Hand-over after the visit to the hotel group.

They want a delivery robot for room service and breakfast, with an advertising screen that earns back part of its cost. They run the machines themselves, with a technician in each house, and pay for every repair. They take 200 a year.

What it carries:
- Three open trays, 10 kg on each. Each must take their 400 x 300 mm service tray, with things up to 200 mm tall.
- Half a litre spilled on a level floor stays on the tray.
- The adverts are full HD, portrait; they want a picture of at least 19 inches.

Where it goes:
- Indoors, IP20. The narrowest aisle is 800 mm, and it must turn round there.
- Not above 1,400 mm tall, so that staff can see over it. At most 65 kg empty.
- 1 m/s on the level. Ramps of 1 in 12 with a full load, and it must hold there with the power off.
- Lift and door sills up to 8 mm, driving forward.
- Some corridors end at open stair heads. It must stop short of them.

Use:
- 9 hours on a charge, then recharged within 8 hours with nobody present. The charging station is a separate job.
- A standing adult must be able to stop it with a palm.
- One person must be able to wheel it away, even when its charge has run out. People will pull at its top; count on 100 N.
- Battery, wheels and electronics are changed in the hotel with hand tools, without taking the upper part off.

Money: they will pay 9,000 euros a machine. We may spend 20,000 euros on tooling in all, before the first one ships.

Processes and suppliers are open.

The designer's answer:

## What the hotel's floors ask

Dimensions are in mm; the front is -y, and the origin is on the floor under the drive axle.

The groups add up to 57 kg: chassis 8.2, skin and deck 8.5, drives 9.2, casters 1.2, battery and electronics 5.8, display 9.6, trays 9.5, mast and head 5. The loads use 57 kg empty and 87 kg loaded.

- Ramp of 1 in 12: 87 x 9.81 x 0.083 = 71 N.
- Sill of 8: a 50 caster meets it at 47 degrees, so each newton on the caster asks 1.08 N of push.
- Pull on the head: 100 N x 0.87 m = 87 N m at the deck.

## Turning in 800, and keeping the wheels on the floor

| Choice | Taken | Alternative, and why it loses |
|---|---|---|
| Drive axle | In the middle, casters at both ends | 200 further back, the nose swings at 480: a circle of 960 |
| Drive wheels | Sprung | Rigid, they hang 8 above a ramp's foot: 172/12 x 228/400 |
| Spring guide | Trailing arm | A vertical slide adds no grip (below) |
| Drive | Hub motors | Geared motors and belts add wearing parts that the hotel pays for |
| Screen | Ahead of the trays | Above them: 895 + 200 + 522 = 1,617 tall |
| Tray support | Screen housing in front, mast behind | Posts at the corners of the side flats stand 251 apart; the service tray needs 300 |
| Skin | Rolled and folded sheet | Moulds for covers of this size would use up the tooling money |

The plan is a 560 circle cut to 500 wide. Turning, the head's rear corners sweep the largest circle, about 624.

## Grip from a trailing arm

Each arm pivots 170 ahead of the axle and 115 above the floor. Forward thrust F therefore presses the tyres down by another 115/170 = 0.68 F.

The loaded front casters carry about 311 N. On the sill, (311 - 0.39 F) x 1.08 = F, so F = 236 N. The tyres then bear 290 + 160 = 450 N and need a friction of 0.52. On slides they would need 335 N from 290 N of load, a friction above 1 that can't be counted on.

The spring is 71 free and 52 fitted, at 4 N/mm: 76 N. Over the lever of 227/170 this puts 101 N on the wheel, and with the wheel's own weight about 145 N. The swing of 3.4 degrees gives 10 each way, against the 8 at the ramp's foot. Rubber buffers end it.

The wheel's middle lies 47 outside the arm's. On the sill two bushes share that moment: 225 x 47/19 = 557 N on 16 x 11, or 3 MPa.

## Torque and brakes

| Per wheel | Needed | Motor gives |
|---|---|---|
| Ramp, loaded | 3.1 N m | 6 rated |
| Sill, loaded | 10.2 N m | 18 peak |
| 1 m/s | 110 rpm | 205 rpm |

A spring-applied brake of 5 N m in each hub closes without current. Both give 10/0.0865 = 116 N against the ramp's 71 N. On the level they stop 87 kg from 1 m/s in 0.38 m, and closing time brings this to about 0.45 m.

Braking takes 78 N off the tyres, so full force needs a friction of 0.55.

## Seeing stairs and feet

A 2D lidar looks out of a slot 55 high round the front. A floor sensor above it covers the near floor. Two cliff sensors look 25 degrees down and meet the floor 505 ahead of the front casters, beyond the 450 stop. Two more look backward, for docking at 0.2 m/s.

## A tall body on a thin deck

The upper body is one weldment. It stands on four screws at the mast's foot and two in the housing's floor, about 447 apart. A pull forward or backward at the head loads this pair with 87/0.447 = 195 N. A sideways pull presses at one of the two and lifts at the other with up to 87/0.166 = 524 N. Deck and housing floor work in bending, at an estimated 220 and 260 MPa, still to be tested. Both are therefore S355, not DC01. Two aluminium cheeks carry the front screws down to the bottom plate, and hold the pivot shaft and the electronics shelf on the way.

## Pieces for 200 a year

| Pieces | Material | Process |
|---|---|---|
| Bottom plate | S355, 4 | Laser, drill, tap, powder coat |
| Cheeks; spring bridge | 6061-T6, 12; 8 | Laser from plate, drill, tap; cheeks skimmed and bored |
| Wheel carriers | 6061-T6 | Milled |
| Pivot shaft; posts, spring seats | Stainless 303; 6061-T6 | Turned; shaft ground |
| Shelf, mudguards, battery cover | 5052 | Laser, fold, uncoated |
| Base shell, rear cover | DC01 and S355, mostly 1.2 | Laser, roll, weld, coat |
| Deck; trays; rear rims | S355, 2; 1.5; 3 | Laser, fold, roll |
| Housing, mast, head | Mostly DC01, 1.5 and 2 | Laser, roll, fold, weld |
| Sensor brackets | DC01 | Laser, fold, zinc |
| Light diffusers | Opal acrylic, 2 | Laser, bend hot |
| Charging block; strips | Acetal; brass | Milled; laser, nickel |
| Tray liners | Silicone, 1 | Cut |

The skin curves about one axis only, so windows are cut flat and the sheet is then rolled. No piece needs a mould.

Bought: hub motors with brakes, casters, bushes, buffers, batteries, driver, converter, computer, sensors, screens, buttons and fasteners.

## Power and cables

Mean draw is an estimated 63 W, so 9 hours take 567 Wh of the pack's 676 Wh. With the screens off, charging at 4 A, through two strips at the back or a socket, takes 26.1/4 = 6.5 h plus taper, and longer by what computer and sensors draw meanwhile.

Motor leads leave through the hollow shafts and bow freely to clips on the bottom plate. Head cables run inside the mast, through a bush of 15.9 bore that passes a network plug. Leads to the removable covers have slack, so that a cover comes off before it is unplugged.

The brake release on the head is fed ahead of the main switch. The converter cuts off at 22 V, which leaves charge to open the brakes. With the main battery out, or so flat that its own protection has cut off, the brakes would stay shut, so a small NiMH reserve battery above the left rear caster feeds the release too. Both brakes take 16 W, so ten minutes ask 2.7 Wh; the reserve holds 21.6 x 0.4 = 8.6 Wh. The brakes open from 18 V. The main battery keeps the reserve charged through a resistor, and a diode in the main battery's own feed to the release stops the reserve from emptying into it when it is flat.

## Built upward, serviced from the ends

The bottom plate takes casters, cheeks, arms and motors, then battery cover, reserve battery, springs, shelf and deck. The base shell slides on from the front, the upper body is set on the deck, and battery and rear cover go in from behind.

For service:
- Battery: rear cover and a two-screw bar off, then draw the pack out by its strap.
- Reserve battery: rear cover off, unplug it, then two screws from above.
- Caster: four nuts from below.
- Hub motor: base shell and rear cover off to unplug it and open its cable clip, then four M6 screws from below, with the robot on blocks.
- Electronics: take the lidar out and slide the base shell forward. The upper body stays on.

## Check against the brief

| Target | Verdict |
|---|---|
| 10 kg on each of three trays | Not shown yet: sag and weld stress, with the load at a tray's edge, are to be worked out and tested |
| 400 x 300 tray, 200 tall | Met: 400 wide, it has about 370 of depth for its 300; 226 over the low tray's rim, 264 over the middle one's; the top tray is open ahead of the head |
| 0.5 l spill | Met on the level: 2.5 deep on 0.2 m2, inside 14 rims with sealed seams |
| Picture of 19 inches | Met: 21.5, portrait, 1,920 x 1,080 |
| Turn in 800 | 624 now; to be worked out again for the larger base |
| 1,400 tall | Met: 1,269 |
| 65 kg | Met by the sum, 57; ballast and all other changes may add 8; to be weighed |
| 1 m/s | Met: 110 of 205 rpm |
| Ramp, climb and hold | Met where the tyres grip: 139 N rated and 116 N braked, against 71 N; parked facing down, this takes a friction of 71/(290 - 48) = 0.29 |
| Sill of 8 | To be tested; by calculation it needs a friction of 0.52 |
| Stair heads | To be tested; on the level, head-on and with grip, the sum is 505 against 450 until casters and weight change |
| 9 h; 8 h recharge | To be tested, as is docking with nobody present; by the sums 676/63 = 10.7 h, and 6.5 h plus taper and what is drawn meanwhile |
| Palm stop | Met: on the head, 1,190 up |
| 100 N pull | Missed when empty: pulled sideways at the head, 117 N m stand against 559 N x 0.178 m = 100 N m, and it tips. Strength to be tested |
| Wheeled away by one person | Met while a thumb holds the release. With the main battery out or cut off, the reserve opens the brakes for 8.6/16 = 0.54 h |
| IP20 | Openings sized to stop a 12.5 ball with the drive wheels at rest height; to be tested |
| Changed in the hotel | Met, as above; the reach to the motor driver, under the shelf, is to be tested |
| 9,000 and 20,000 euros | Not costed; parts, labour and jigs, with the changes below, are to be priced before release. Sheet without moulds and bought hub motors serve both |

Trade-offs, and what must still change:
- On floors slicker than 0.55 the tyres slide and the stop is longer. Loaded, down a full ramp, the brakes alone need about 1 m from full speed, so the controller keeps it to 0.5 m/s there, which with ballast takes about 0.4 m. Near stair heads, and wherever it is unsure of its place, the controller holds it to the same 0.5 m/s: at a friction of 0.2 the tyres still brake with 51 N, and with ballast 95 x 0.5²/(2 x 51) = 0.23 m, plus 0.04 while the brakes close.
- Reversing takes load off the drive wheels, so sills are for forward travel.
- A push of about 50 N at the top tray lifts a caster of the parked, empty robot, and 100 N sideways at the head tips it over. Where the casters stand inward, 100 N forward or backward does so too. Even at the 65 kg allowed, 117 N m ask 117/638 = 0.183 m of stance on every side, so wheels and casters must move out, the base grow with them, and ballast go on the bottom plate. How far is to be worked out with a margin; the weight lengthens the stop and asks more grip on sills, for which stiffer springs are to be worked out, and casters further forward use up the arms' spare swing and the front cliff sensors' lead, so both must be raised.
- There is no bumper or depth camera. Table tops above the lidar, and drops met at a glancing angle, are closed off in the map when a house is set up. Tables get moved and a robot can lose its place, so a depth camera must watch the way ahead up to head height, and more cliff sensors the floor at the sides; their places are to be worked out and tested.
- The second stop button, on the deck, lies under the low tray and takes fingers, not a palm.
- The trays are welded in, so a badly bent one costs the whole upper frame. The hotel group must be asked whether it would pay for that; if not, the trays must be screwed in.

The model below doesn't have the wider stance with its ballast yet, nor the depth camera and the further cliff sensors. All must be in before its release.

design.py (build123d, millimetres) builds the pieces and their assembly, and ends with product, the parts list, where each made piece names the folder of its shop programs. Its other words: bodies: what moves as one, the first standing still; joins: how the copies of a body hold; joints: a tree, each at 0 in the pose drawn; stops: copies that meet at the end of a range; rolls: how it runs on the floor; springs: their two ends; cables: drawn only; order: each copy with the way it comes from, and how far; show: about six seconds of the product at work; along: threaded on before the wire is fixed; carries: the load of its use; yearly: how many are made in a year; spec: the ratings, loads, sizes and flows of such a product; drives: what moves each axis; tools: tool points with their payload. Part 1 of 4:

FILE: design.py
"""Hotel delivery robot with an advertising screen: two braked hub motors on sprung trailing arms, between four casters; three trays; a welded sheet steel skin."""
import math

from build123d import *


# ---- Sheet and fasteners
SHELL_T = 1.2  # base shell, LCD brackets
SHEET_T = 1.5  # housing, trays, bezels and covers
SEAM = 0.1  # root gap of a weld on a curved face
CLEAR = {3: 3.4, 4: 4.5, 5: 5.5, 6: 6.6}  # ISO 273 clearance holes
LOOSE = {3: 4, 4: 5, 6: 7.5}  # holes that face a welded part take up its scatter
PITCH = {3: 0.5, 4: 0.7, 6: 1}  # ISO coarse threads
CLINCH_HOLE, STANDOFF_D = {4: 5.4, 6: 8.7}, 4.2  # seats of clinch nuts and M3 clinch standoffs; a clinch stud's is its diameter
WASHER = {3: (7, 3.2, 0.5), 4: (9, 4.3, 0.8), 16: (30, 17, 3)}  # ISO 7089
WIDE_WASHER = {4: (12, 4.3, 1), 6: (25, 6.4, 1.5)}  # ISO 7093 and penny washer
BOARD_STANDOFF, SPEAKER_STANDOFF, BOARD_T = 10, 20, 1.6

# ---- Base: a circle with two flats, and a slot for the lidar's beam
BASE_R = 280
BASE_HALF = 250
REAR_Y, REAR_T = 273, 2  # flat behind the mast
REAR_GAP, REAR_LUG_ANGLE = 0.5, 58  # the rear cover comes off for battery, fuses and boards
SKIRT_Z, SLOT_Z0, SLOT_Z1, DECK_Z = 75, 173, 228, 300
DECK_T = 2  # deck, sill and lintel
WEDGE_Y, WEDGE_NOSE, WEDGE_ANGLE = -198, 100, 46  # the slot's back wall
LIGHT_FROM, LIGHT_TO, LIGHT_Z, LIGHT_H = 16, 56, 261, 18  # light windows, in degrees from the front
DIFFUSER_T, DIFFUSER_H, DIFFUSER_SPAN = 2, 28, 42
DIFFUSER_GLUE = 0.2
SLIT_W, SLIT_H = 65, 4  # warm air leaves under the display housing
LUG_X, LUG_Y = 238, 85  # deck screws
LUG_L, LUG_W, LUG_T, LUG_R = 27, 30, 3, 6
LUG_TIP, LUG_TIP_ANGLE = 16, 20  # a bent tip leads each lug onto the bottom plate or under the deck
FORK_SLOT, FORK_MOUTH, FORK_PRONGS, FORK_DROP = 6, 18, (25, 24), 3  # the rear cover's forks find their studs from 6 aside and 3 too high
RIB_W, RIB_T = 18, 2  # stiffens the side panel's free end
SHELL_TOP = DECK_Z - DECK_T
SHELL_R, SHELL_HALF = BASE_R - SHELL_T, BASE_HALF - SHELL_T  # inside
CORNER_ANGLE = math.degrees(math.asin(SHELL_HALF / SHELL_R))
CORNER_Y = math.sqrt(SHELL_R**2 - SHELL_HALF**2)
REAR_ANGLE = math.degrees(math.acos((REAR_Y - SHELL_T) / SHELL_R))
REAR_HALF = SHELL_R * math.sin(math.radians(REAR_ANGLE))
QUARTER_SPAN, REAR_H = CORNER_ANGLE - REAR_ANGLE - math.degrees(REAR_GAP / SHELL_R), SHELL_TOP - SKIRT_Z - REAR_GAP
LUG_REACH = SHELL_HALF - LUG_X  # from a lug's screw to its welded edge
LUG_BEND = LUG_REACH - LUG_L
LUG = [(LUG_BEND - LUG_TIP * math.cos(math.radians(LUG_TIP_ANGLE)), LUG_TIP * math.sin(math.radians(LUG_TIP_ANGLE))), (LUG_BEND, 0), (LUG_REACH, 0)]
REAR_LUG_R = math.sqrt(SHELL_R**2 - (LUG_W / 2) ** 2) - LUG_REACH
SLOT_END_Y = WEDGE_Y + (SHELL_HALF - WEDGE_NOSE / 2) * math.tan(math.radians(WEDGE_ANGLE))
WEDGE = [(-SHELL_HALF, SLOT_END_Y), (-WEDGE_NOSE / 2, WEDGE_Y), (WEDGE_NOSE / 2, WEDGE_Y), (SHELL_HALF, SLOT_END_Y)]

# ---- Chassis
PLATE_T, PLATE_INSET = 4, 2
PLATE_TOP = SKIRT_Z + PLATE_T
POST_D, POST_THREAD, POST_DRILL = 16, 16, 20  # M6 in the ends of posts, cheeks and pivot shaft
POST_L = SHELL_TOP - PLATE_TOP
POSTS = [(-100, 240), (100, 240)]  # the battery passes between them
AIR_AT, AIR_ROWS = (150, 140), (2, 2, 2)  # air slots in the bottom plate
WELL_W, WELL_L, WELL_R = 56, 190, 12
CARRIER_WELL, BRAKE_WELL, LEAD_WELL = (70, 68), (52, 108), (96, 12)  # for boss, brake and motor leads, from the wheel's middle
LEAD_WELL_Y = -2  # the leads swing forward as the wheel drops
CHEEK_X, CHEEK_T, CHEEK_REAR, CHEEK_TOP, CHEEK_TOE = 83, 12, -47, 163, (-188, 134)  # two cheeks carry pivot shaft, shelf and deck
COLUMN_Y, SEAT_Y, ARM_Y, ARM_H = (-152, -130), -108, -213, (24, 46)  # a cheek's column, its seat for the shelf, and its arm under the display housing
CHEEK_WINDOW, CHEEK_WINDOW_AT, CHEEK_FILLETS = (44, 44), (-110, 126), (4, 10)
SOLE_SCREWS, COLUMN_SCREW, SEAT_SCREW, ARM_SCREW = (-174, -59), -141, -117, -202
CHEEK_CLAMPS, CHEEK_CLAMP_D = [(-66, 116), (-160, 276)], 8.5  # holes by which a cheek is held for milling

# ---- Casters: all four are fast to the bottom plate
CASTER_X, CASTER_Y, CASTER_TRAIL = 150, 200, 28
CASTER_D, CASTER_W, CASTER_GAP = 50, 18, 3.4  # twin wheels
FORK_W, FORK_T, FORK_Z, RACE_D, RACE_Z, CASTER_AXLE_D = 46, 2.5, 58, 42, 66, 6
CASTER_PLATE, CASTER_PITCH, CASTER_PLATE_T, KINGPIN_D = (38, 64), (26, 52), 2.5, 10

# ---- Hub motors
TRACK = 310  # the tyres rise behind the lidar slot's wall
TYRE_D, TYRE_W, DRUM_D = 173, 45, 140  # 6.5 inch hub motor
MAGNET_D, MAGNET_T, POLES, STATOR_D, STATOR_L, STATOR_SLOTS = 128, 3, 30, 121, 26, 27
SHAFT_D, SHAFT_FLATS, SHAFT_BORE, SHAFT_OUT = 17, 14, 9, 66  # single-sided shaft, the leads run through it
LEAD_SLOT, LEAD_SLOT_AT = (14, 6), -16  # where they leave it inside the motor
BEARING_D, BEARING_W, BEARING_AT = 35, 10, (-27, 10)  # two 6003-2RS
AXLE_Z = TYRE_D / 2
BRAKE_D, BRAKE_L, BRAKE_DISC_T, BRAKE_GAP, BRAKE_COVER_D = 80, 18, 3, 0.2, 90  # spring-applied brake on the motor's outer side
BRAKE_AT = TYRE_W / 2 + BRAKE_DISC_T + BRAKE_GAP

# ---- Suspension: on each side a carrier trails from the pivot shaft, and a spring on its tail presses the drive wheel down.
# Each wheel bears 145 N, of which 45 N is its own weight, and 7 N more for each mm that it rises; the casters keep 270 N of the empty robot.
PIVOT_Y, PIVOT_Z, PIVOT_D, PIVOT_FIT, PIVOT_PLAY = -170, 115, 16, 0.05, 0.2  # the fit comes off the shaft; end play of each carrier
SWING = (-3.4, 3.4)  # degrees, + lifts the drive wheel: 10 each way, for a 10 mm step and the foot of a 5 degree ramp
BUSH_D, BUSH_L, BUSH_FLANGE, BUSH_WALL = 18, 12, 24, 1  # ISO 3547 size 16 x 18 in an H7 seat
CARRIER_T, CARRIER_H, HUB_R, BOSS_L, TAIL_Y, CARRIER_FILLET, CARRIER_EDGE = 30, 18, 17, 48, 74, 10, 3
BELLY_Z, BACK_Z = PIVOT_Z - CARRIER_H / 2, PIVOT_Z + CARRIER_H / 2
CHANNEL_W, BOSS_Z = 17.2, AXLE_Z - 6
CAP_T, CAP_PITCH, CAP_THREAD, CAP_DRILL = 12, (16, 32), 14, 18
LEAD_IN = 0.5
SPRING_Y, SPRING_D, SPRING_WIRE, SPRING_COILS, SPRING_FREE = 57, 28, 2.5, 6, 71  # 4 N/mm, 76 N as fitted
SPRING_SEAT_H, SPRING_FLANGE_T, SPIGOT_D, SPIGOT_EDGE, SPIGOT_RECESS = 11, 2, 22, 1, (11, 5)  # the same seat at both ends of a spring
BRIDGE_W, BRIDGE_T, BRIDGE_END_D = 24, 8, 30  # lies across the shelf posts and bears both springs
BUFFER_D, BUFFER_L, BUFFER_PLATE, BUFFER_THREAD = 20, 20, 2, 8  # rubber stops: one under each carrier, one inside each spring
GUARD_W, GUARD_HALF, GUARD_H, GUARD_SLANT, GUARD_FOOT, GUARD_PITCH = 50, 99, 113, 61, 16, 216  # mudguards
CARRIER_X = CHEEK_X + CHEEK_T / 2 + WASHER[16][2] + BUSH_WALL + CARRIER_T / 2
PIVOT_L = 2 * (CARRIER_X + CARRIER_T / 2 + BUSH_WALL + PIVOT_PLAY)

# ---- Electrics in the base
SHELF_Z, SHELF_T, SHELF_HALF, SHELF_Y0, SHELF_Y1 = 188, 3, 104, -124, 66
SHELF_POST_D, SHELF_NOTCH, SHELF_SCREW_X = 12, (75, 50), 62  # the notches clear the bridge's screws
SHELF_TOP, BRIDGE_Z = SHELF_Z + SHELF_T, SHELF_Z - BRIDGE_T
SHELF_POST_L, SPRING_Z, SPRING_L = BRIDGE_Z - PLATE_TOP, BACK_Z + SPRING_FLANGE_T, BRIDGE_Z - BACK_Z - 2 * SPRING_FLANGE_T
UNIT_FLANGE_T = 2.5  # feet of driver, computer, converter and sensors
DRIVER, DRIVER_AT, DRIVER_PITCH = (150, 97, 31), (0, -110), (140, 60)
COMPUTER, COMPUTER_AT, COMPUTER_PITCH, PORT_PITCH = (96, 150, 40), (-50, -31), (80, 140), 22
CONVERTER, CONVERTER_AT, CONVERTER_PITCH = (94, 60, 32), (51, 20), 84
BATTERY, BATTERY_Y, BATTERY_VOLTS = (170, 140, 75), 150, 25.9  # 7S9P of 18650 cells
STRAP, STRAP_T, STRAP_Z = (80, 18, 20), 1.5, 46  # the pack is drawn out backward by this loop
BATTERY_LEAD = (58, 54)  # its lead leaves the same end, beside the loop and above the bar
RESERVE, RESERVE_AT, RESERVE_PITCH = (35, 35, 66), (142, 190), 50  # 18 small NiMH cells feed the brake release when the battery can't
PAD, PAD_T, PAD_FREE = (120, 24), 4, 6  # foam, squeezed by a third
BAR_L, BAR_H, BAR_FOOT, BAR_PITCH, BAR_SCREW, PAD_Z = 130, 38, 14, 100, 8.5, 22  # the bar and its pad press the pack against the cover's lip
COVER_PLAY, COVER_FOOT, COVER_LIP, COVER_PITCH = 0.8, 20, 30, (200, 100)  # battery cover, open behind
COVER_HALF, COVER_END = BATTERY[0] / 2 + COVER_PLAY + SHEET_T, BATTERY[1] / 2 + SHEET_T
COVER_H = BATTERY[2] + COVER_PLAY + SHEET_T
COVER_L = 2 * (COVER_END - 2 * SHEET_T)  # sides and feet end where the lip's bend begins
LIP_L = 2 * (COVER_HALF - 4 * SHEET_T)
BAR_Y = BATTERY_Y + BATTERY[1] / 2 + PAD_T
BOARD_HOLE, BOARD_CORNER = 3.2, 3
POWER_BOARD, POWER_PITCH = (140, 100), (130, 90)  # it lies with battery plug and main fuse toward the rear cover
POWER_Z = PLATE_TOP + COVER_H - SHEET_T + BOARD_STANDOFF
POWER_PLUGS = {"battery": (-48, -36), "driver": (48, -36), "converter": (58, 22), "controller": (58, -6), "stop": (-46, 42), "head stop": (-34, 42), "switch": (46, 42), "dock": (-58, 20), "socket": (-58, 2),
               "left brake": (6, 38), "right brake": (16, 38), "brake release": (4, 14), "reserve": (-58, -18)}
MAIN_FUSE_AT, MAIN_FUSE_PEG = (-26, -36), 2.4  # the holder's locating peg
CONTROL_BOARD, CONTROL_PITCH, CONTROL_AT = (100, 80), (90, 70), (52, -83)
CONTROL_Z = SHELF_Z + BOARD_STANDOFF
CONTROL_PLUGS = {"converter": (31, 33), "computer": (16, 33), "display": (4, 33), "head": (-8, 33), "front left cliff": (-20, 33), "front right cliff": (-33, 33), "serial": (-43, 8), "driver": (-43, -11),
                 "right light": (-34, -33), "left light": (-22, -33), "head stop": (-13, -33), "stop": (-4, -33), "dock sensor": (8, -33), "rear right cliff": (22, -33), "rear left cliff": (34, -33),
                 "power board": (43, -7)}

# ---- Lidar, and the sensors that watch the floor
LIDAR_Y, LIDAR_D, LIDAR_TOP, LIDAR_HOLE = -240, 42, 216, 62
LIDAR_BASE, LIDAR_BASE_H, LIDAR_PITCH = 50, 6, 40  # the lidar is lower than the slot: with its four screws out it is lifted 9 and drawn out forward
TRAP, TRAP_T, TRAP_Y, TRAP_PITCH, TRAP_OPENING = (88, 92), 2, -227, (72, 76), (56, 80)  # its legs stand on this hatch
LEG_L, LEG_FLATS, LEG_THREAD = 90, 7, 10  # M4 hexagon standoffs
LIDAR_Z = SKIRT_Z + LEG_L
ROOF_TOP = SLOT_Z1 + SHELL_T
# The floor sensor lies on a ramp on the slot's roof and looks out of the slot, over the lidar: it sees feet and stairs from 0.12 to 1 m ahead.
FLOOR_SENSOR, FLOOR_SENSOR_Y, FLOOR_SENSOR_PITCH, FLOOR_SENSOR_EYE = (60, 26, 14), -243, 74, (16, 5, 3.4)
FLOOR_TILT, FLOOR_WINDOW, FLOOR_WINDOW_AHEAD = 35, (28, 16), 18
RAMP_W, RAMP_Z, RAMP_ENDS, RAMP_FOOT, RAMP_SCREW = 90, 8, (-8, 18), 16, 9  # height and ends of the ramp, from the sensor's studs
RAMP_TOE, RAMP_RIDGE = ((s * math.cos(math.radians(FLOOR_TILT)), RAMP_Z + s * math.sin(math.radians(FLOOR_TILT))) for s in RAMP_ENDS)
RAMP_HEEL = RAMP_RIDGE[0] + (RAMP_RIDGE[1] - SHEET_T) * math.tan(math.radians(FLOOR_TILT))
RAMP = [(RAMP_HEEL + RAMP_FOOT, SHEET_T), (RAMP_HEEL, SHEET_T), RAMP_RIDGE, RAMP_TOE]
# Four cliff sensors look slantwise at the floor, outside the casters' tracks. The front pair, on the slot's roof, sees it 505 ahead of the casters, and a stop from 1 m/s takes 450.
# The rear pair, under the bottom plate, sees it 60 behind them, and a stop from the 0.2 m/s of docking takes 30.
CLIFF, CLIFF_PITCH, CLIFF_LENS, CLIFF_TILT = (29, 13, 13), 37, (9, 6, 3.5), 25
FRONT_CLIFF_AT, REAR_CLIFF_AT, CLIFF_WINDOW, CLIFF_WINDOW_AHEAD = (185, -150), (215, 108), (12, 24), 37
STAND_W, STAND_T, STAND_LEG, STAND_EYE, STAND_FOOT, STAND_SCREW, STAND_WINDOW = 48, 2, 23, 15, 22, 15, (10, 7)  # their brackets, from the bend
STAND = [(-STAND_LEG * math.sin(math.radians(CLIFF_TILT)), STAND_LEG * math.cos(math.radians(CLIFF_TILT))), (0, 0), (STAND_FOOT, 0)]

# ---- Rear panel and buttons
BLOCK, BLOCK_Z, BLOCK_R, BLOCK_PITCH, BLOCK_WINDOW = (104, 52, 11), 120, 6, (88, 32), (68, 40)  # charging block
STRIP, STRIP_SUNK, STRIP_PLAY, STRIP_PITCH = (72, 10, 6), 5, 0.3, (50, 22)  # charging strips
TERMINAL_T, WASHER_T = 0.8, 0.5  # cable lugs and wave washers under the strip screws
SENSOR, SENSOR_Z, SENSOR_WINDOW, SENSOR_PITCH = (80, 52, 14), 205, (60, 34), (72, 44)  # docking receiver
SOCKET_Z, SOCKET_D, SOCKET_HOLE, SOCKET_PIN_R, SOCKET_DEEP = 262, 16, 16.2, 3.8, 12  # GX16-3: plus, minus, and a pilot that the charger's plug ties to minus
STOP_AT, STOP_D, STOP_HOLE, STOP_TRAVEL = (-128, 228), 16, 16.2, 4  # at the deck's rim, right of the mast; IEC 60947 16 mm hole
HEAD_STOP_X = -114  # a second stop button, at hand height beside the touchscreen
STOP_HEAD, STOP_COLLAR, STOP_RISE, STOP_THREAD, STOP_DEEP, STOP_TABS = (30, 14), (20, 5), 27, 9.5, 34, (8.8, 13.4)
SWITCH_AT, SWITCH_D, SWITCH_HOLE, SWITCH_TRAVEL, SWITCH_THREAD, SWITCH_DEEP = (-STOP_AT[0], STOP_AT[1]), 22, 22.2, 3, 16, 37  # 22 mm hole
RELEASE_X, RELEASE_D, RELEASE_HOLE, RELEASE_TRAVEL, RELEASE_THREAD, RELEASE_DEEP, RELEASE_TABS = -HEAD_STOP_X, 16, 16.2, 2.5, 15, 33, 8  # a thumb holds it in while the robot is wheeled by its head
ANTENNA_AT, ANTENNA_D, ANTENNA_H, ANTENNA_STUD, ANTENNA_STUD_L = (0, 110), 46, 15, 12, 12  # under the low tray
GROMMET_HOLE, GROMMET_BORE, GROMMET_HEAD, GROMMET_L = 19.1, 15.9, (21.4, 1.6), 10.3  # nylon snap bush that passes an RJ45 plug
GROMMET_SEAT = 21  # set from below, it also lines the plate that stands on the deck
SMALL_GROMMET_HOLE, SMALL_GROMMET_BORE, SMALL_GROMMET_HEAD, SMALL_GROMMET_AT = 12.7, 9.5, (14.7, 1.6), (197, 70)  # for the rear cliff sensors' leads
CLIP_BORE, CLIP_T, CLIP_W, CLIP_REACH = 8, 1.2, 10, 12  # nylon P-clip
CLIP_AXIS = CLIP_BORE / 2 + CLIP_T
MOTOR_CLIP, DECK_CLIP_AT = (15, -10), [(0, -125), (0, 180), (-24, 200)]  # where the cables are gripped

# ---- Display housing and display
BACK_Y = -186  # inner face of the housing's back
WINDOW_W, WINDOW_H, WINDOW_R, DISPLAY_Z = 316, 522, 10, 590
SILL_Z, LINTEL_Z = DISPLAY_Z - WINDOW_H / 2, DISPLAY_Z + WINDOW_H / 2
BEZEL, GLASS, GLASS_Y = (312, 518), (308, 514, 3), -230  # the black bezel stands out round the glass, so that only steel can touch the window's edge
BEZEL_R, GLASS_R = WINDOW_R - (WINDOW_W - BEZEL[0]) / 2, WINDOW_R - (WINDOW_W - GLASS[0]) / 2
TAPE_T, TAPE_W, TAPE_INSET = 1, 14, 2
PICTURE = (268, 476)
LCD, LCD_HOLES, LCD_HOLE_DEEP = (292, 496, 13), 400, 8  # 21.5 inch panel with M3 side holes
BRACKET_L, BRACKET_FOOT, BRACKET_RETURN, BRACKET_PITCH = 460, 9, 26, (264, 360)
DISPLAY_HOLE = 6.5  # the display floats a good 1 each way on its screws, and is centred in its window
HOUSING_CABLE_Y, ACCESS_D = -205, 12  # the housing's two screws are driven through holes in the sill, behind the display
HOUSING_FLOOR_T, HOUSING_RELIEF, HOUSING_RELIEF_Y = 3, (120, 32), -244  # the floor holds the housing upright on those screws; an opening between them saves weight
HATCH, HATCH_Z, HATCH_OPENING, HATCH_PITCH = (220, 160), 490, (180, 130), (202, 110)
VENT, VENT_PITCH, VENT_Z = (35, 5), (47, 13), 820  # slots
HATCH_ROWS, HATCH_VENT_Z = (3, 2, 3), -45  # the hatch's slots all lie below the media board
MEDIA_BOARD, MEDIA_PITCH, MEDIA_AT = (110, 70), (100, 60), (0, -85)  # on the panel's back, in reach through the hatch
SPACER_FLATS, SPACER_THREAD, LCD_THREAD = 5.5, 6, 7  # M3 male-female standoffs, and the panel's tapped holes
SKIN_R = BASE_R - SHEET_T  # inside of the housing and the front rims
HOUSING_ANGLE = math.degrees(math.acos(-BACK_Y / SKIN_R))
HOUSING_HALF = SKIN_R * math.sin(math.radians(HOUSING_ANGLE))
WINDOW_ANGLE = math.degrees(math.asin(WINDOW_W / 2 / SKIN_R))
BEZEL_Y = GLASS_Y + GLASS[2] + TAPE_T + SHEET_T  # the bezel's back, on which the panel lies
BRACKET_X, BRACKET_DEEP = LCD[0] / 2 + WASHER[3][2], BACK_Y - BEZEL_Y  # shim washers take up what the brackets stray
BRACKET = [(-BRACKET_RETURN, BRACKET_DEEP - SHELL_T), (0, BRACKET_DEEP - SHELL_T), (0, 0), (BRACKET_FOOT, 0)]

# ---- Trays
TRAY_Z, RIM_H = (363, 603, 881), 14
RIM_T = 3  # the rear rims carry the trays from the mast
LINER_T, LINER_INSET = 1, 4
TAB_X, TAB_W, TAB_PLAY = 180, 30, 0.4  # tabs set the lower trays' height and level in the housing's back
PIN_HOLE = 4  # a pin in the mast's back carries each tray while it is tacked
RIM_ANGLE = math.degrees(math.asin((BASE_HALF - SHEET_T) / SKIN_R))
TRAY_LIP_L = 2 * SKIN_R * math.cos(math.radians(RIM_ANGLE))
REAR_RIM_ANGLE = math.degrees(math.acos(TRAY_LIP_L / 2 / (BASE_R - RIM_T)))
TRAY_LIPS = [(-BASE_HALF, RIM_H), (-BASE_HALF, 0), (BASE_HALF, 0), (BASE_HALF, RIM_H)]
HOUSING_H = TRAY_Z[2] - DECK_Z

# ---- Mast and head
MAST_W = 90
MAST_T, MAST_D, MAST_R, MAST_TOP, MAST_Y = 2, 24, 14, 1099, 247  # flat in front, bent with a radius punch behind
MAST_PLAY = (1.4, 0.7)  # trays and head lie against its face; beside and behind it they leave 0.7 for its scatter, which the weld bridges
FOOT, FOOT_PITCH, FOOT_R = (140, 56, 6), (120, 32), 12
MAST_Z, FOOT_Y, MAST_CABLE_Y = DECK_Z + FOOT[2], REAR_Y - FOOT[1] / 2, MAST_Y + MAST_D / 2
MAST_SHELL = [(MAST_W / 2, MAST_T), (MAST_W / 2, MAST_D), (-MAST_W / 2, MAST_D), (-MAST_W / 2, MAST_T)]
HEAD_W, HEAD_H, HEAD_D, HEAD_R = 265, 180, 50, 30
HEAD_Y, HEAD_Z, HEAD_TILT = 211, 1167, 20  # middle of the slotted cover
HEAD_PITCH, HEAD_ROWS = (245, 106), (1, 2, 3, 2, 3, 2, 1)
BAND_T, HEAD_STRIP, HEAD_STRIP_T, HEAD_SEAM_X = 2, (16, 120), 4, 75
SCREEN, SCREEN_GLASS, SCREEN_PITCH, SCREEN_WINDOW = (180, 116, 10), (192, 128, 2), (160, 96), (181, 117)  # 8 inch touchscreen
GASKET_T, GASKET_FREE = 2, 3  # foam under the glass, squeezed by a third
CLAMP_W, CLAMP_H, CLAMP_SLOT, CLAMP_SLOT_AT = 196, 112, (30, 8), (50, -47)  # screen clamp
HEAD_BOARD, HEAD_BOARD_PITCH, HEAD_BOARD_X = (56, 76), (48, 68), 56
SPEAKER_W, SPEAKER_DEEP, SPEAKER_PITCH, MIC_Y, MIC_PORT = 40, 18, 33, 76, 2
BAND_W, BAND_X, BAND_Y = HEAD_D - 2 * SHEET_T, HEAD_W / 2, HEAD_H / 2
HEAD_BAND = [(HEAD_SEAM_X + SEAM, -BAND_Y), (BAND_X, -BAND_Y), (BAND_X, BAND_Y), (-BAND_X, BAND_Y), (-BAND_X, -BAND_Y), (HEAD_SEAM_X - SEAM, -BAND_Y)]
CLAMP_LEG, CLAMP_Z = SCREEN[2] - GASKET_T - SHEET_T, SCREEN[2] - GASKET_T - HEAD_D
SCREEN_CLAMP = [(CLAMP_W / 2, -CLAMP_LEG), (CLAMP_W / 2, SHEET_T), (-CLAMP_W / 2, SHEET_T), (-CLAMP_W / 2, -CLAMP_LEG)]
TILT_SIN, TILT_COS = math.sin(math.radians(HEAD_TILT)), math.cos(math.radians(HEAD_TILT))
NECK_FROM = (MAST_Y - HEAD_Y - BAND_Y * TILT_SIN) / TILT_COS - SHEET_T  # the mast's hole, from the band's edge
NECK_L = (MAST_D + BAND_T * TILT_SIN) / TILT_COS + MAST_PLAY[1]

UP = (Align.CENTER, Align.CENTER, Align.MIN)
DOWN = (Align.CENTER, Align.CENTER, Align.MAX)


# ---------------------------------------------------------------- patterns and outlines
def four(pitch, at=(0, 0)):
    return [(at[0] + i * pitch[0] / 2, at[1] + j * pitch[1] / 2) for j in (-1, 1) for i in (-1, 1)]


def vents(rows, at=(0, 0)):
    """Middles of slots, so many in each row."""
    return [(at[0] + (i - (n - 1) / 2) * VENT_PITCH[0], at[1] + (j - (len(rows) - 1) / 2) * VENT_PITCH[1]) for j, n in enumerate(rows) for i in range(n)]


def both(x, *ys):
    """Places on the left, then the same on the right."""
    return [(side * x, y) for side in (1, -1) for y in ys]


def buffer_y(face_z, swing):
    """A buffer stands where its edge meets that underside of the carrier at that end of the swing."""
    edge = ((PLATE_TOP + BUFFER_L - PIVOT_Z) * math.cos(math.radians(swing)) - (face_z - PIVOT_Z)) / math.sin(math.radians(swing))
    return PIVOT_Y + edge - math.copysign(BUFFER_D / 2, edge)


LUGS = four((2 * LUG_X, 2 * LUG_Y))
REAR_LUGS = [(s * REAR_LUG_R * math.sin(math.radians(REAR_LUG_ANGLE)), REAR_LUG_R * math.cos(math.radians(REAR_LUG_ANGLE))) for s in (1, -1)] + [(0, REAR_Y - REAR_T - LUG_REACH)]
BUFFERS, SPRINGS = both(CARRIER_X, buffer_y(BELLY_Z, SWING[0])), both(CARRIER_X, SPRING_Y)
SOLE_HOLES, SHELF_POSTS, BRIDGE_THREADS = both(CHEEK_X, *SOLE_SCREWS), both(CHEEK_X, SPRING_Y), both(SHELF_SCREW_X, SPRING_Y)
SHELF_HOLES, TOP_HOLES, HOUSING_SCREWS = both(CHEEK_X, SEAT_SCREW), both(CHEEK_X, COLUMN_SCREW) + POSTS, both(CHEEK_X, ARM_SCREW)
CASTERS = both(CASTER_X, -CASTER_Y) + both(CASTER_X, CASTER_Y)
CASTER_PLATES = [Pos(x, y) * Rot(0, 0, math.degrees(math.atan2(y, x))) for x, y in CASTERS]
CASTER_HOLES = [tuple((plate * Pos(*p)).position)[:2] for plate in CASTER_PLATES for p in four(CASTER_PITCH)]
DRIVER_HOLES, COVER_HOLES = four(DRIVER_PITCH, DRIVER_AT), four(COVER_PITCH, (0, BATTERY_Y))
BAR_HOLES, GUARD_HOLES = both(BAR_PITCH / 2, BAR_Y + BAR_SCREW), four((TRACK, GUARD_PITCH))
TRAP_HOLES, LEG_HOLES = four(TRAP_PITCH, (0, TRAP_Y)), four((LIDAR_PITCH, LIDAR_PITCH), (0, LIDAR_Y))
FRONT_CLIFF_HOLES, REAR_CLIFF_HOLES = ([(x + dx, y + dy) for x, y in both(*at) for dx, dy in both(CLIFF_PITCH / 2, STAND_SCREW)] for at in (FRONT_CLIFF_AT, REAR_CLIFF_AT))
RAMP_HOLES = both(FLOOR_SENSOR_PITCH / 2, FLOOR_SENSOR_Y + RAMP_HEEL + RAMP_SCREW)
ROOF_STUDS = FRONT_CLIFF_HOLES + RAMP_HOLES
SOCKET_PINS = [(SOCKET_PIN_R * math.cos(math.radians(a)), SOCKET_PIN_R * math.sin(math.radians(a))) for a in (150, 270, 30)]
MOTOR_CLIPS, DECK_CLIPS = both(MOTOR_CLIP[0] + CLIP_REACH, MOTOR_CLIP[1]), [(x + CLIP_REACH, y) for x, y in DECK_CLIP_AT]
RESERVE_HOLES = [(RESERVE_AT[0] + s * RESERVE_PITCH / 2, RESERVE_AT[1]) for s in (-1, 1)]
PLATE_THREADS = DRIVER_HOLES + COVER_HOLES + BAR_HOLES + GUARD_HOLES + MOTOR_CLIPS + REAR_CLIFF_HOLES + RESERVE_HOLES
UNIT_HOLES = four(COMPUTER_PITCH, COMPUTER_AT) + [(CONVERTER_AT[0] + s * CONVERTER_PITCH / 2, CONVERTER_AT[1]) for s in (-1, 1)]
MEDIA_HOLES = four(MEDIA_PITCH, MEDIA_AT)
FOOT_HOLES, FORK_STUDS = four(FOOT_PITCH, (0, FOOT_Y)), REAR_LUGS[:2]
GROMMETS = [(0, HOUSING_CABLE_Y), (0, MAST_CABLE_Y)]


def plan(inset, rear=BASE_R, front=-BASE_R, half=None):
    """The outline that base and trays share."""
    with BuildSketch() as outline:
        Circle(BASE_R - inset)
        with Locations((0, (rear + front) / 2)):
            Rectangle(2 * (half or BASE_HALF - inset), rear - front, mode=Mode.INTERSECT)
    return outline.sketch


def d_section(width, depth):
    """The mast's outline: flat along y = 0, round behind."""
    with BuildSketch() as outline:
        Rectangle(width, depth, align=(Align.CENTER, Align.MIN))
        fillet(outline.vertices().group_by(Axis.Y)[-1], MAST_R)
    return outline.sketch


def other_face(points, t):
    """Corners of a bent strip's other face, which lies t to the left."""
    ways = [(Vector(b) - Vector(a)).normalized() for a, b in zip(points, points[1:])]
    lefts = [Vector(-w.Y, w.X) for w in (ways[0], *ways, ways[-1])]
    return [Vector(p) + (a + b) * (t / (1 + a.dot(b))) for p, a, b in zip(points, lefts, lefts[1:])]


def bent(points, t, radius):
    """Section of a strip that is bent at each corner, with that radius inside."""
    near, far = [Vector(p) for p in points], other_face(points, t)
    with BuildSketch() as section:
        Polygon(*near, *far[::-1], align=None)
        for k in range(1, len(near) - 1):
            left = (near[k] - near[k - 1]).cross(near[k + 1] - near[k]).Z > 0
            for corner, r in zip((near[k], far[k]) if left else (far[k], near[k]), (radius + t, radius)):
                fillet(section.vertices().sort_by_distance(corner)[0], r)
    return section.sketch


def bow(radius, t, start, end, z0, z1, corner=0):
    """Sheet rolled about z to that outside radius, between two angles from the front."""
    a = math.radians(start)
    with BuildPart() as sheet:
        with BuildSketch(Plane((0, 0, 0), x_dir=(math.sin(a), -math.cos(a), 0), z_dir=(-math.cos(a), -math.sin(a), 0))):
            with Locations((radius - t, z0)):
                Rectangle(t, z1 - z0, align=Align.MIN)
        revolve(axis=Axis.Z, revolution_arc=end - start)
        if corner:
            fillet(sheet.edges().filter_by(lambda e: abs(e.length - t) < 1e-4), corner)
    return sheet.part


def round_off(outline, corners, radius):
    """Fillets the open sketch at these corners."""
    fillet([outline.vertices().sort_by_distance(corner)[0] for corner in corners], radius)


def holes(points, d):
    """Round holes in the open sketch."""
    with Locations(*points):
        Circle(d / 2, mode=Mode.SUBTRACT)


def slots(points):
    """Vent slots in the open sketch."""
    with Locations(*points):
        SlotOverall(*VENT, mode=Mode.SUBTRACT)


# ---------------------------------------------------------------- chassis
def make_bottom_plate():
    outline = plan(PLATE_INSET, rear=REAR_Y - REAR_T + SHELL_T - PLATE_INSET)
    with BuildSketch() as cut_out:  # of the left side
        with Locations((TRACK / 2, 0)):
            RectangleRounded(WELL_W, WELL_L, WELL_R)
            RectangleRounded(*CARRIER_WELL, WELL_R, align=(Align.MAX, Align.CENTER))
            RectangleRounded(*BRAKE_WELL, WELL_R, align=(Align.MIN, Align.CENTER))
        with Locations((TRACK / 2, LEAD_WELL_Y)):
            SlotOverall(*LEAD_WELL, align=(Align.MAX, Align.CENTER))
        mirror(about=Plane.YZ)
    with BuildPart() as plate:
        with BuildSketch():
            add(outline)
            add(cut_out.sketch, mode=Mode.SUBTRACT)
            with Locations((0, TRAP_Y)):
                RectangleRounded(*TRAP_OPENING, 4, mode=Mode.SUBTRACT)
            slots([p for at in both(*AIR_AT) for p in vents(AIR_ROWS, at)])
            holes(POSTS + SHELF_POSTS + SOLE_HOLES + BUFFERS, CLEAR[6])
            holes(LUGS + REAR_LUGS, LOOSE[6])
            holes(both(*SMALL_GROMMET_AT), SMALL_GROMMET_HOLE)
            holes(CASTER_HOLES, 5)  # clinch studs
            holes(TRAP_HOLES, 4)
            holes(PLATE_THREADS, 4)  # tapped
        extrude(amount=PLATE_T)
    return plate.part


def pillar(d, length):
    """A round bar with an M6 thread in each end."""
    tip = 2.5 / math.tan(math.radians(59))
    end = [(0, POST_DRILL + tip), (2.5, POST_DRILL), (2.5, POST_THREAD), (3, POST_THREAD), (3, 0), (d / 2 - LEAD_IN, 0), (d / 2, LEAD_IN)]
    with BuildPart() as bar:
        with BuildSketch(Plane.XZ):
            Polygon(*end, *[(r, length - z) for r, z in end[::-1]], align=None)
        revolve(axis=Axis.Z)
    return bar.part


def make_post():
    return pillar(POST_D, POST_L)


def make_shelf_post():
    return pillar(SHELF_POST_D, SHELF_POST_L)


def make_pivot_shaft():
    return pillar(PIVOT_D - PIVOT_FIT, PIVOT_L)


def cheek_outline(stock=0):
    """A cheek seen from the left, with that stock on its sole and its top."""
    (front, rear), sole, top = COLUMN_Y, PLATE_TOP - stock, SHELL_TOP + stock
    shoulder, step, seat, armpit, instep = (CHEEK_REAR, CHEEK_TOP), (SEAT_Y, CHEEK_TOP), (rear, SHELF_Z), (front, SHELL_TOP - ARM_H[1]), (front, CHEEK_TOE[1])
    with BuildSketch() as outline:
        Polygon((CHEEK_TOE[0], sole), (CHEEK_REAR, sole), shoulder, step, (SEAT_Y, SHELF_Z), seat, (rear, top), (ARM_Y, top), (ARM_Y, SHELL_TOP - ARM_H[0]), armpit, instep, CHEEK_TOE, align=None)
        round_off(outline, [seat], CHEEK_FILLETS[0])
        round_off(outline, [shoulder, step, armpit, instep, CHEEK_TOE], CHEEK_FILLETS[1])
        with Locations(CHEEK_WINDOW_AT):
            RectangleRounded(*CHEEK_WINDOW, CHEEK_FILLETS[1], mode=Mode.SUBTRACT)
        holes(CHEEK_CLAMPS, CHEEK_CLAMP_D)
    return outline.sketch


CHEEK_THREADS = [(y, PLATE_TOP, 1) for y in SOLE_SCREWS] + [(SEAT_SCREW, SHELF_Z, -1), (COLUMN_SCREW, SHELL_TOP, -1), (ARM_SCREW, SHELL_TOP, -1)]  # each one's mouth, and its way up or down


def make_cheek():
    outline = cheek_outline()
    with BuildPart() as cheek:
        extrude(outline, amount=CHEEK_T)
        with Locations((PIVOT_Y, PIVOT_Z, CHEEK_T)):
            CounterSinkHole(PIVOT_D / 2, PIVOT_D / 2 + LEAD_IN, counter_sink_angle=90)
        with Locations((PIVOT_Y, PIVOT_Z, CHEEK_T / 2)):  # set screw
            Cylinder(3, PIVOT_Y - CHEEK_TOE[0], rotation=(0, -90, 0), align=UP, mode=Mode.SUBTRACT)
        with Locations(*[Pos(y, z, CHEEK_T / 2) * Rot(-90 * way, 0, 0) for y, z, way in CHEEK_THREADS]):
            Cylinder(3, POST_THREAD, align=UP, mode=Mode.SUBTRACT)
            Cylinder(2.5, POST_DRILL, align=UP, mode=Mode.SUBTRACT)
    return cheek.part


def carrier_outline():
    """The wheel carrier seen along the axle, with the floor at 0: a hub for the pivot, a boss for the motor, a tail for the spring."""
    boss, belly = ([(-BOSS_L / 2, z), (BOSS_L / 2, z)] for z in (BOSS_Z, BELLY_Z))
    neck, tail = ([(y, BELLY_Z), (y, BACK_Z)] for y in (PIVOT_Y + HUB_R, TAIL_Y))
    with BuildSketch() as outline:
        Polygon((PIVOT_Y, BELLY_Z), belly[0], *boss, belly[1], *tail, (PIVOT_Y, BACK_Z), align=None)
        with Locations((PIVOT_Y, PIVOT_Z)):
            Circle(HUB_R)
        round_off(outline, belly + neck, CARRIER_FILLET)
        round_off(outline, boss + tail, CARRIER_EDGE)
    return outline.sketch


def make_wheel_carrier():
    outline = carrier_outline()
    with BuildPart() as carrier:
        with BuildSketch(Plane.YZ):
            add(outline)
            holes([(PIVOT_Y, PIVOT_Z)], BUSH_D)
        extrude(amount=CARRIER_T / 2, both=True)
        chamfer(carrier.edges().filter_by(GeomType.CIRCLE).filter_by(lambda e: abs(e.radius - BUSH_D / 2) < 1e-4), BUSH_WALL)
        with Locations((0, 0, AXLE_Z + SHAFT_FLATS / 2)):  # the shaft's upper flat seats in this channel
            Box(CARRIER_T, CHANNEL_W, SHAFT_D, align=DOWN, mode=Mode.SUBTRACT)
        with Locations(*[(x, y, BOSS_Z) for x, y in four(CAP_PITCH)]):
            Cylinder(3, CAP_THREAD, align=UP, mode=Mode.SUBTRACT)
            Cylinder(2.5, CAP_DRILL, align=UP, mode=Mode.SUBTRACT)
        with Locations((0, SPRING_Y, BACK_Z)):  # tapped through, for the spring's seat
            Hole(3)
    return carrier.part


def make_suspension_spring():
    return tube(SPRING_D, SPRING_D - 2 * SPRING_WIRE, SPRING_L)


def make_spring_seat():
    with BuildPart() as seat:
        Cylinder(SPRING_D / 2, SPRING_FLANGE_T, align=UP)
        Cylinder(SPIGOT_D / 2, SPRING_SEAT_H, align=UP)
        chamfer(seat.edges().group_by(Axis.Z)[-1], SPIGOT_EDGE)
        with Locations((0, 0, SPRING_SEAT_H)):
            CounterBoreHole(CLEAR[6] / 2, SPIGOT_RECESS[0] / 2, SPIGOT_RECESS[1])
    return seat.part


def make_spring_bridge():
    with BuildPart() as bridge:
        with BuildSketch():
            Rectangle(2 * CARRIER_X, BRIDGE_W)
            with Locations(*both(CARRIER_X, 0)):
                Circle(BRIDGE_END_D / 2)
            holes(both(CARRIER_X, 0) + both(CHEEK_X, 0), CLEAR[6])
            holes(both(SHELF_SCREW_X, 0), 4)  # tapped
        extrude(amount=BRIDGE_T)
    return bridge.part


GUARD_SIDE = [(GUARD_HALF + GUARD_FOOT, SHEET_T), (GUARD_HALF, SHEET_T), (GUARD_HALF, GUARD_H - GUARD_SLANT), (GUARD_HALF - GUARD_SLANT, GUARD_H)]
GUARD = GUARD_SIDE + [(-y, z) for y, z in GUARD_SIDE[::-1]]


def make_mudguard():
    section = bent(GUARD, SHEET_T, SHEET_T)
    with BuildPart() as guard:
        with BuildSketch(Plane.YZ):
            add(section)
        extrude(amount=GUARD_W / 2, both=True)
        with Locations((0, -GUARD_PITCH / 2), (0, GUARD_PITCH / 2)):
            Cylinder(LOOSE[4] / 2, SHEET_T, align=UP, mode=Mode.SUBTRACT)
    return guard.part


def make_axle_cap():
    with BuildPart() as cap:
        with BuildSketch():
            RectangleRounded(CARRIER_T, BOSS_L, CARRIER_EDGE)
            holes(four(CAP_PITCH), CLEAR[6])
        extrude(amount=CAP_T)
    return cap.part


def tube(outside, bore, length):
    with BuildPart() as ring:
        with BuildSketch():
            Circle(outside / 2)
            Circle(bore / 2, mode=Mode.SUBTRACT)
        extrude(amount=length)
    return ring.part


def make_shelf():
    with BuildPart() as shelf:
        with BuildSketch():
            with Locations((0, SHELF_Y0)):
                RectangleRounded(2 * SHELF_HALF, SHELF_Y1 - SHELF_Y0, 4, align=(Align.CENTER, Align.MIN))
            with Locations(*both(SHELF_NOTCH[0] + SHELF_HALF / 2, SHELF_NOTCH[1] + SHELF_HALF / 2)):
                RectangleRounded(SHELF_HALF, SHELF_HALF, 4, mode=Mode.SUBTRACT)
            holes(SHELF_HOLES, CLEAR[6])
            holes(BRIDGE_THREADS, LOOSE[4])
            holes(UNIT_HOLES, CLINCH_HOLE[4])
            holes(four(CONTROL_PITCH, CONTROL_AT), STANDOFF_D)
        extrude(amount=SHELF_T)
    return shelf.part


COVER_HAT = [(COVER_HALF + COVER_FOOT, SHEET_T), (COVER_HALF, SHEET_T), (COVER_HALF, COVER_H), (-COVER_HALF, COVER_H), (-COVER_HALF, SHEET_T), (-COVER_HALF - COVER_FOOT, SHEET_T)]
COVER_FRONT = [(COVER_L / 2, COVER_H), (-COVER_END, COVER_H), (-COVER_END, COVER_H - COVER_LIP)]
BAR = [(0, BAR_H), (0, 0), (BAR_FOOT, 0)]


def make_battery_cover():
    hat, lip = bent(COVER_HAT, SHEET_T, SHEET_T), bent(COVER_FRONT, SHEET_T, SHEET_T)
    with BuildPart() as cover:
        with BuildSketch(Plane.XZ):
            add(hat)
        extrude(amount=COVER_L / 2, both=True)
        with BuildSketch(Plane.YZ):
            add(lip)
        extrude(amount=LIP_L / 2, both=True)
        with Locations(*four(COVER_PITCH)):
            Cylinder(CLEAR[4] / 2, SHEET_T, align=UP, mode=Mode.SUBTRACT)
        with Locations(*four(POWER_PITCH)):
            Cylinder(STANDOFF_D / 2, COVER_H, align=UP, mode=Mode.SUBTRACT)
    return cover.part


def make_battery_bar():
    section = bent(BAR, SHEET_T, SHEET_T)
    with BuildPart() as bar:
        with BuildSketch(Plane.YZ):
            add(section)
        extrude(amount=BAR_L / 2, both=True)
        with Locations(*both(BAR_PITCH / 2, BAR_SCREW)):
            Cylinder(CLEAR[4] / 2, SHEET_T, align=UP, mode=Mode.SUBTRACT)
    return bar.part


def make_battery_pad():
    with BuildPart() as pad:
        with BuildSketch():
            RectangleRounded(*PAD, 5)
        extrude(amount=PAD_FREE)
    return pad.part


def make_lidar_hatch():
    with BuildPart() as hatch:
        with BuildSketch():
            RectangleRounded(*TRAP, 8)
            holes(four(TRAP_PITCH), CLEAR[4])
            holes(four((LIDAR_PITCH, LIDAR_PITCH), (0, LIDAR_Y - TRAP_Y)), CLEAR[4])
        extrude(amount=TRAP_T)
    return hatch.part


RAMP_FACE = Pos(0, 0, RAMP_Z) * Rot(FLOOR_TILT, 0, 0)
STAND_FACE = Rot(CLIFF_TILT - 90, 0, 0) * Pos(0, -STAND_EYE)  # on the leg's overhanging side; z points through the leg


def make_floor_sensor_bracket():
    section = bent(RAMP, SHEET_T, SHEET_T)
    with BuildPart() as bracket:
        with BuildSketch(Plane.YZ):
            add(section)
        extrude(amount=RAMP_W / 2, both=True)
        with Locations(*both(FLOOR_SENSOR_PITCH / 2, RAMP_HEEL + RAMP_SCREW)):
            Cylinder(CLEAR[4] / 2, SHEET_T, align=UP, mode=Mode.SUBTRACT)
        with Locations(*[RAMP_FACE * Pos(*p) for p in both(FLOOR_SENSOR_PITCH / 2, 0)]):  # clinch studs
            Cylinder(2, SHEET_T, align=DOWN, mode=Mode.SUBTRACT)
    return bracket.part


def make_cliff_bracket():
    """In front the sensor sits over the foot; behind, the bracket hangs and the sensor sits on the leg's other side."""
    section = bent(STAND, STAND_T, STAND_T)
    with BuildPart() as bracket:
        with BuildSketch(Plane.YZ):
            add(section)
        extrude(amount=STAND_W / 2, both=True)
        with Locations(*both(CLIFF_PITCH / 2, STAND_SCREW)):
            Cylinder(CLEAR[4] / 2, STAND_T, align=UP, mode=Mode.SUBTRACT)
        with BuildSketch(STAND_FACE):
            Rectangle(*STAND_WINDOW)
            with Locations(*both(CLIFF_PITCH / 2, 0)):  # tapped
                Circle(1.5)
        extrude(amount=STAND_T, mode=Mode.SUBTRACT)
    return bracket.part


def bare_board(size, pitch):
    with BuildPart() as board:
        with BuildSketch():
            RectangleRounded(*size, BOARD_CORNER)
            holes(four(pitch), BOARD_HOLE)
        extrude(amount=BOARD_T)
    return board.part


def make_power_board():
    with BuildPart() as board:
        add(bare_board(POWER_BOARD, POWER_PITCH))
        with Locations(MAIN_FUSE_AT):
            Hole(MAIN_FUSE_PEG / 2)
    return board.part


def make_controller_board():
    return bare_board(CONTROL_BOARD, CONTROL_PITCH)

# ---------------------------------------------------------------- base shell
SLIT_ANGLE = math.degrees(SLIT_W / 2 / BASE_R)
LIGHT_R = 1  # corners of the light windows


def make_front_skirt():
    return bow(BASE_R, SHELL_T, -CORNER_ANGLE, CORNER_ANGLE, 0, SLOT_Z0 - SKIRT_Z)


def make_front_band():
    high, middle = SHELL_TOP - SLOT_Z1, LIGHT_Z - SLOT_Z1
    sheet = bow(BASE_R, SHELL_T, -CORNER_ANGLE, CORNER_ANGLE, 0, high)
    openings = [bow(BASE_R + 2, 5, a, b, middle - LIGHT_H / 2, middle + LIGHT_H / 2, LIGHT_R) for a, b in ((LIGHT_FROM, LIGHT_TO), (-LIGHT_TO, -LIGHT_FROM))]
    slit = bow(BASE_R + 2, 5, -SLIT_ANGLE, SLIT_ANGLE, high - SLIT_H, high + 1)
    with BuildPart() as band:
        add(sheet)
        add([*openings, slit], mode=Mode.SUBTRACT)
    return band.part


def make_rear_quarter():
    return bow(BASE_R, SHELL_T, -QUARTER_SPAN / 2, QUARTER_SPAN / 2, 0, REAR_H)


def make_side_panel():
    with BuildPart() as panel:
        with BuildSketch():
            Rectangle(2 * CORNER_Y, SHELL_TOP - SKIRT_Z, align=(Align.CENTER, Align.MIN))
            with Locations((SLOT_END_Y, SLOT_Z0 - SKIRT_Z)):  # the lidar slot runs out here
                Rectangle(BASE_R, SLOT_Z1 - SLOT_Z0, align=(Align.MAX, Align.MIN), mode=Mode.SUBTRACT)
        extrude(amount=SHELL_T)
    return panel.part


def make_rear_panel():
    with BuildPart() as panel:
        with BuildSketch():
            Rectangle(2 * REAR_HALF, REAR_H, align=(Align.CENTER, Align.MIN))
            for z, window, pitch, d in ((BLOCK_Z, BLOCK_WINDOW, BLOCK_PITCH, 4), (SENSOR_Z, SENSOR_WINDOW, SENSOR_PITCH, 3)):
                with Locations((0, z - SKIRT_Z)):
                    RectangleRounded(*window, 2, mode=Mode.SUBTRACT)
                holes(four(pitch, (0, z - SKIRT_Z)), CLEAR[d])
            holes([(0, SOCKET_Z - SKIRT_Z)], SOCKET_HOLE)
        extrude(amount=REAR_T)
    return panel.part


def slot_outline():
    """Floor and roof of the lidar slot: all that lies ahead of the wedge."""
    inside, edge = plan(SHELL_T + SEAM, half=SHELL_HALF), other_face(WEDGE, SHELL_T)
    with BuildSketch() as outline:
        add(inside)
        Polygon(*edge[::-1], (-BASE_R, edge[0].Y), (-BASE_R, -2 * BASE_R), (BASE_R, -2 * BASE_R), (BASE_R, edge[0].Y), align=None, mode=Mode.INTERSECT)
    return outline.sketch


def make_slot_floor():
    outline = slot_outline()
    with BuildPart() as plate:
        with BuildSketch():
            add(outline)
            with Locations((0, LIDAR_Y)):
                RectangleRounded(LIDAR_HOLE, LIDAR_HOLE, 1, mode=Mode.SUBTRACT)
        extrude(amount=SHELL_T)
    return plate.part


def make_slot_roof():
    outline = slot_outline()
    with BuildPart() as plate:
        with BuildSketch():
            add(outline)
            with Locations((0, FLOOR_SENSOR_Y - FLOOR_WINDOW_AHEAD)):
                RectangleRounded(*FLOOR_WINDOW, 1, mode=Mode.SUBTRACT)
            with Locations(*both(FRONT_CLIFF_AT[0], FRONT_CLIFF_AT[1] - CLIFF_WINDOW_AHEAD)):
                RectangleRounded(*CLIFF_WINDOW, 1, mode=Mode.SUBTRACT)
            holes(ROOF_STUDS, 4)  # clinch studs
        extrude(amount=SHELL_T)
    return plate.part


def make_slot_wall():
    section = bent(WEDGE, SHELL_T, SHELL_T)
    with BuildPart() as wall:
        extrude(section, amount=SLOT_Z1 - SLOT_Z0, dir=(0, 0, 1))
    return wall.part


def make_shell_lug():
    section = bent(LUG, LUG_T, LUG_T)
    with BuildPart() as lug:
        with BuildSketch(Plane.XZ):
            add(section)
        extrude(amount=LUG_W / 2, both=True)
        fillet(lug.edges().filter_by(lambda e: abs(e.length - LUG_T) < 1e-4).group_by(Axis.X)[0], LUG_R)
        Cylinder(CLINCH_HOLE[6] / 2, LUG_T, align=UP, mode=Mode.SUBTRACT)
    return lug.part


def make_forked_lug():
    """Slides along -y onto a stud under the deck, and backs the rear cover's top."""
    (wide, long), throat = FORK_PRONGS, FORK_SLOT / 2
    with BuildPart() as lug:
        with BuildSketch() as flat:
            with PolarLocations(LUG_REACH, 1, start_angle=90 - REAR_LUG_ANGLE):
                Rectangle(LUG_L, LUG_W, align=(Align.MAX, Align.CENTER))
            Rectangle(wide, long, align=(Align.CENTER, Align.MAX))
            SlotCenterPoint((0, -throat), (0, 0), FORK_SLOT, mode=Mode.SUBTRACT)
            Polygon((-throat, -throat), (-FORK_MOUTH / 2, -long), (FORK_MOUTH / 2, -long), (throat, -throat), align=None, mode=Mode.SUBTRACT)
            fillet(flat.vertices().group_by(Axis.Y)[0], 1.5)
        extrude(amount=LUG_T)
    return lug.part


def make_side_rib():
    with BuildPart() as rib:
        with BuildSketch():
            Rectangle(RIB_W, POST_L - 2 * LUG_T, align=(Align.CENTER, Align.MIN))
        extrude(amount=RIB_T)
    return rib.part


DIFFUSER_R = SHELL_R - DIFFUSER_GLUE


def make_light_diffuser():
    return bow(DIFFUSER_R, DIFFUSER_T, -DIFFUSER_SPAN / 2, DIFFUSER_SPAN / 2, 0, DIFFUSER_H)


STRIPS = [(0, -STRIP_PITCH[1] / 2), (0, STRIP_PITCH[1] / 2)]


def make_charging_block():
    with BuildPart() as block:
        with BuildSketch():
            RectangleRounded(*BLOCK[:2], BLOCK_R)
            holes(four(BLOCK_PITCH), 4)
            holes(four(STRIP_PITCH), CLEAR[4])
        extrude(amount=BLOCK[2])
        chamfer(block.faces().sort_by(Axis.Z)[-1].outer_wire().edges(), 1)
        with BuildSketch(Plane.XY.offset(BLOCK[2])):
            with Locations(*STRIPS):
                SlotOverall(STRIP[0] + 2 * STRIP_PLAY, STRIP[1] + 2 * STRIP_PLAY)
        extrude(amount=-STRIP_SUNK, mode=Mode.SUBTRACT)
    return block.part


def make_charging_strip():
    with BuildPart() as strip:
        with BuildSketch():
            SlotOverall(*STRIP[:2])
            holes([(-STRIP_PITCH[0] / 2, 0), (STRIP_PITCH[0] / 2, 0)], 4)
        extrude(amount=STRIP[2])
    return strip.part


def make_deck():
    outline = plan(0, rear=REAR_Y)
    with BuildPart() as deck:
        with BuildSketch():
            add(outline)
            holes(LUGS + TOP_HOLES + FOOT_HOLES + HOUSING_SCREWS, LOOSE[6])
            holes(GROMMETS, GROMMET_HOLE)
            holes(DECK_CLIPS, 4)  # clinch studs
            holes(FORK_STUDS, 5)
            holes([STOP_AT], STOP_HOLE)
            holes([SWITCH_AT], SWITCH_HOLE)
            holes([ANTENNA_AT], ANTENNA_STUD + 0.5)
        extrude(amount=DECK_T)
    return deck.part


# ---------------------------------------------------------------- display housing and display
def make_housing_front():
    middle = DISPLAY_Z - DECK_Z
    sheet = bow(BASE_R, SHEET_T, -HOUSING_ANGLE, HOUSING_ANGLE, 0, HOUSING_H)
    window = bow(BASE_R + 2, 5, -WINDOW_ANGLE, WINDOW_ANGLE, middle - WINDOW_H / 2, middle + WINDOW_H / 2, WINDOW_R)
    with BuildPart() as front:
        add(sheet)
        add(window, mode=Mode.SUBTRACT)
    return front.part


def make_housing_back():
    with BuildPart() as back:
        with BuildSketch():
            Rectangle(2 * HOUSING_HALF, HOUSING_H, align=(Align.CENTER, Align.MIN))
            with Locations((0, HATCH_Z - DECK_Z)):
                RectangleRounded(*HATCH_OPENING, 8, mode=Mode.SUBTRACT)
            holes(four(HATCH_PITCH, (0, HATCH_Z - DECK_Z)), CLINCH_HOLE[4])
            holes(four(BRACKET_PITCH, (0, DISPLAY_Z - DECK_Z)), DISPLAY_HOLE)
            with Locations(*both(TAB_X, *[z + SHEET_T / 2 - DECK_Z for z in TRAY_Z[:2]])):
                Rectangle(TAB_W + TAB_PLAY, SHEET_T + TAB_PLAY, mode=Mode.SUBTRACT)
            slots(vents((5, 4, 5), (0, VENT_Z - DECK_Z)))
        extrude(amount=SHEET_T)
    return back.part


def housing_segment(t, cable_hole, screw_hole):
    outline = plan(SHEET_T + SEAM, rear=BACK_Y)
    with BuildPart() as segment:
        with BuildSketch():
            add(outline)
            holes([(0, HOUSING_CABLE_Y)], cable_hole)
            holes(HOUSING_SCREWS, screw_hole)
        extrude(amount=t)
    return segment.part


def make_housing_floor():
    segment = housing_segment(HOUSING_FLOOR_T, GROMMET_SEAT, LOOSE[6])
    with BuildPart() as floor:
        add(segment)
        with BuildSketch():
            with Locations((0, HOUSING_RELIEF_Y)):
                SlotOverall(*HOUSING_RELIEF)
        extrude(amount=HOUSING_FLOOR_T, mode=Mode.SUBTRACT)
    return floor.part


def make_housing_rib():
    """Sill and lintel of the display's recess; the holes pass cables and screws in one and air in the other."""
    return housing_segment(DECK_T, GROMMET_HOLE, ACCESS_D)


def make_display_hatch():
    with BuildPart() as hatch:
        with BuildSketch():
            RectangleRounded(*HATCH, 8)
            holes(four(HATCH_PITCH), CLEAR[4])
            slots(vents(HATCH_ROWS, (0, HATCH_VENT_Z)))
        extrude(amount=SHEET_T)
    return hatch.part


def make_display_bezel():
    with BuildPart() as bezel:
        with BuildSketch():
            RectangleRounded(*BEZEL, BEZEL_R)
            RectangleRounded(*PICTURE, 1, mode=Mode.SUBTRACT)
        extrude(amount=SHEET_T)
    return bezel.part


def make_glass_tape():
    w, h = GLASS[0] - 2 * TAPE_INSET, GLASS[1] - 2 * TAPE_INSET
    with BuildPart() as tape:
        with BuildSketch():
            RectangleRounded(w, h, GLASS_R - TAPE_INSET)
            RectangleRounded(w - 2 * TAPE_W, h - 2 * TAPE_W, 2, mode=Mode.SUBTRACT)
        extrude(amount=TAPE_T)
    return tape.part


def make_lcd_bracket():
    section = bent(BRACKET, SHELL_T, SHELL_T)
    with BuildPart() as bracket:
        with BuildSketch():
            add(section)
        extrude(amount=BRACKET_L / 2, both=True)
        with Locations(*[(0, LCD_HOLE_DEEP, s * LCD_HOLES / 2) for s in (-1, 1)]):
            Cylinder(LOOSE[3] / 2, 4 * SHELL_T, rotation=(0, 90, 0), mode=Mode.SUBTRACT)
        with Locations(*[(BRACKET_PITCH[0] / 2 - BRACKET_X, BRACKET_DEEP, s * BRACKET_PITCH[1] / 2) for s in (-1, 1)]):
            Cylinder(CLINCH_HOLE[4] / 2, 4 * SHELL_T, rotation=(90, 0, 0), mode=Mode.SUBTRACT)
    return bracket.part
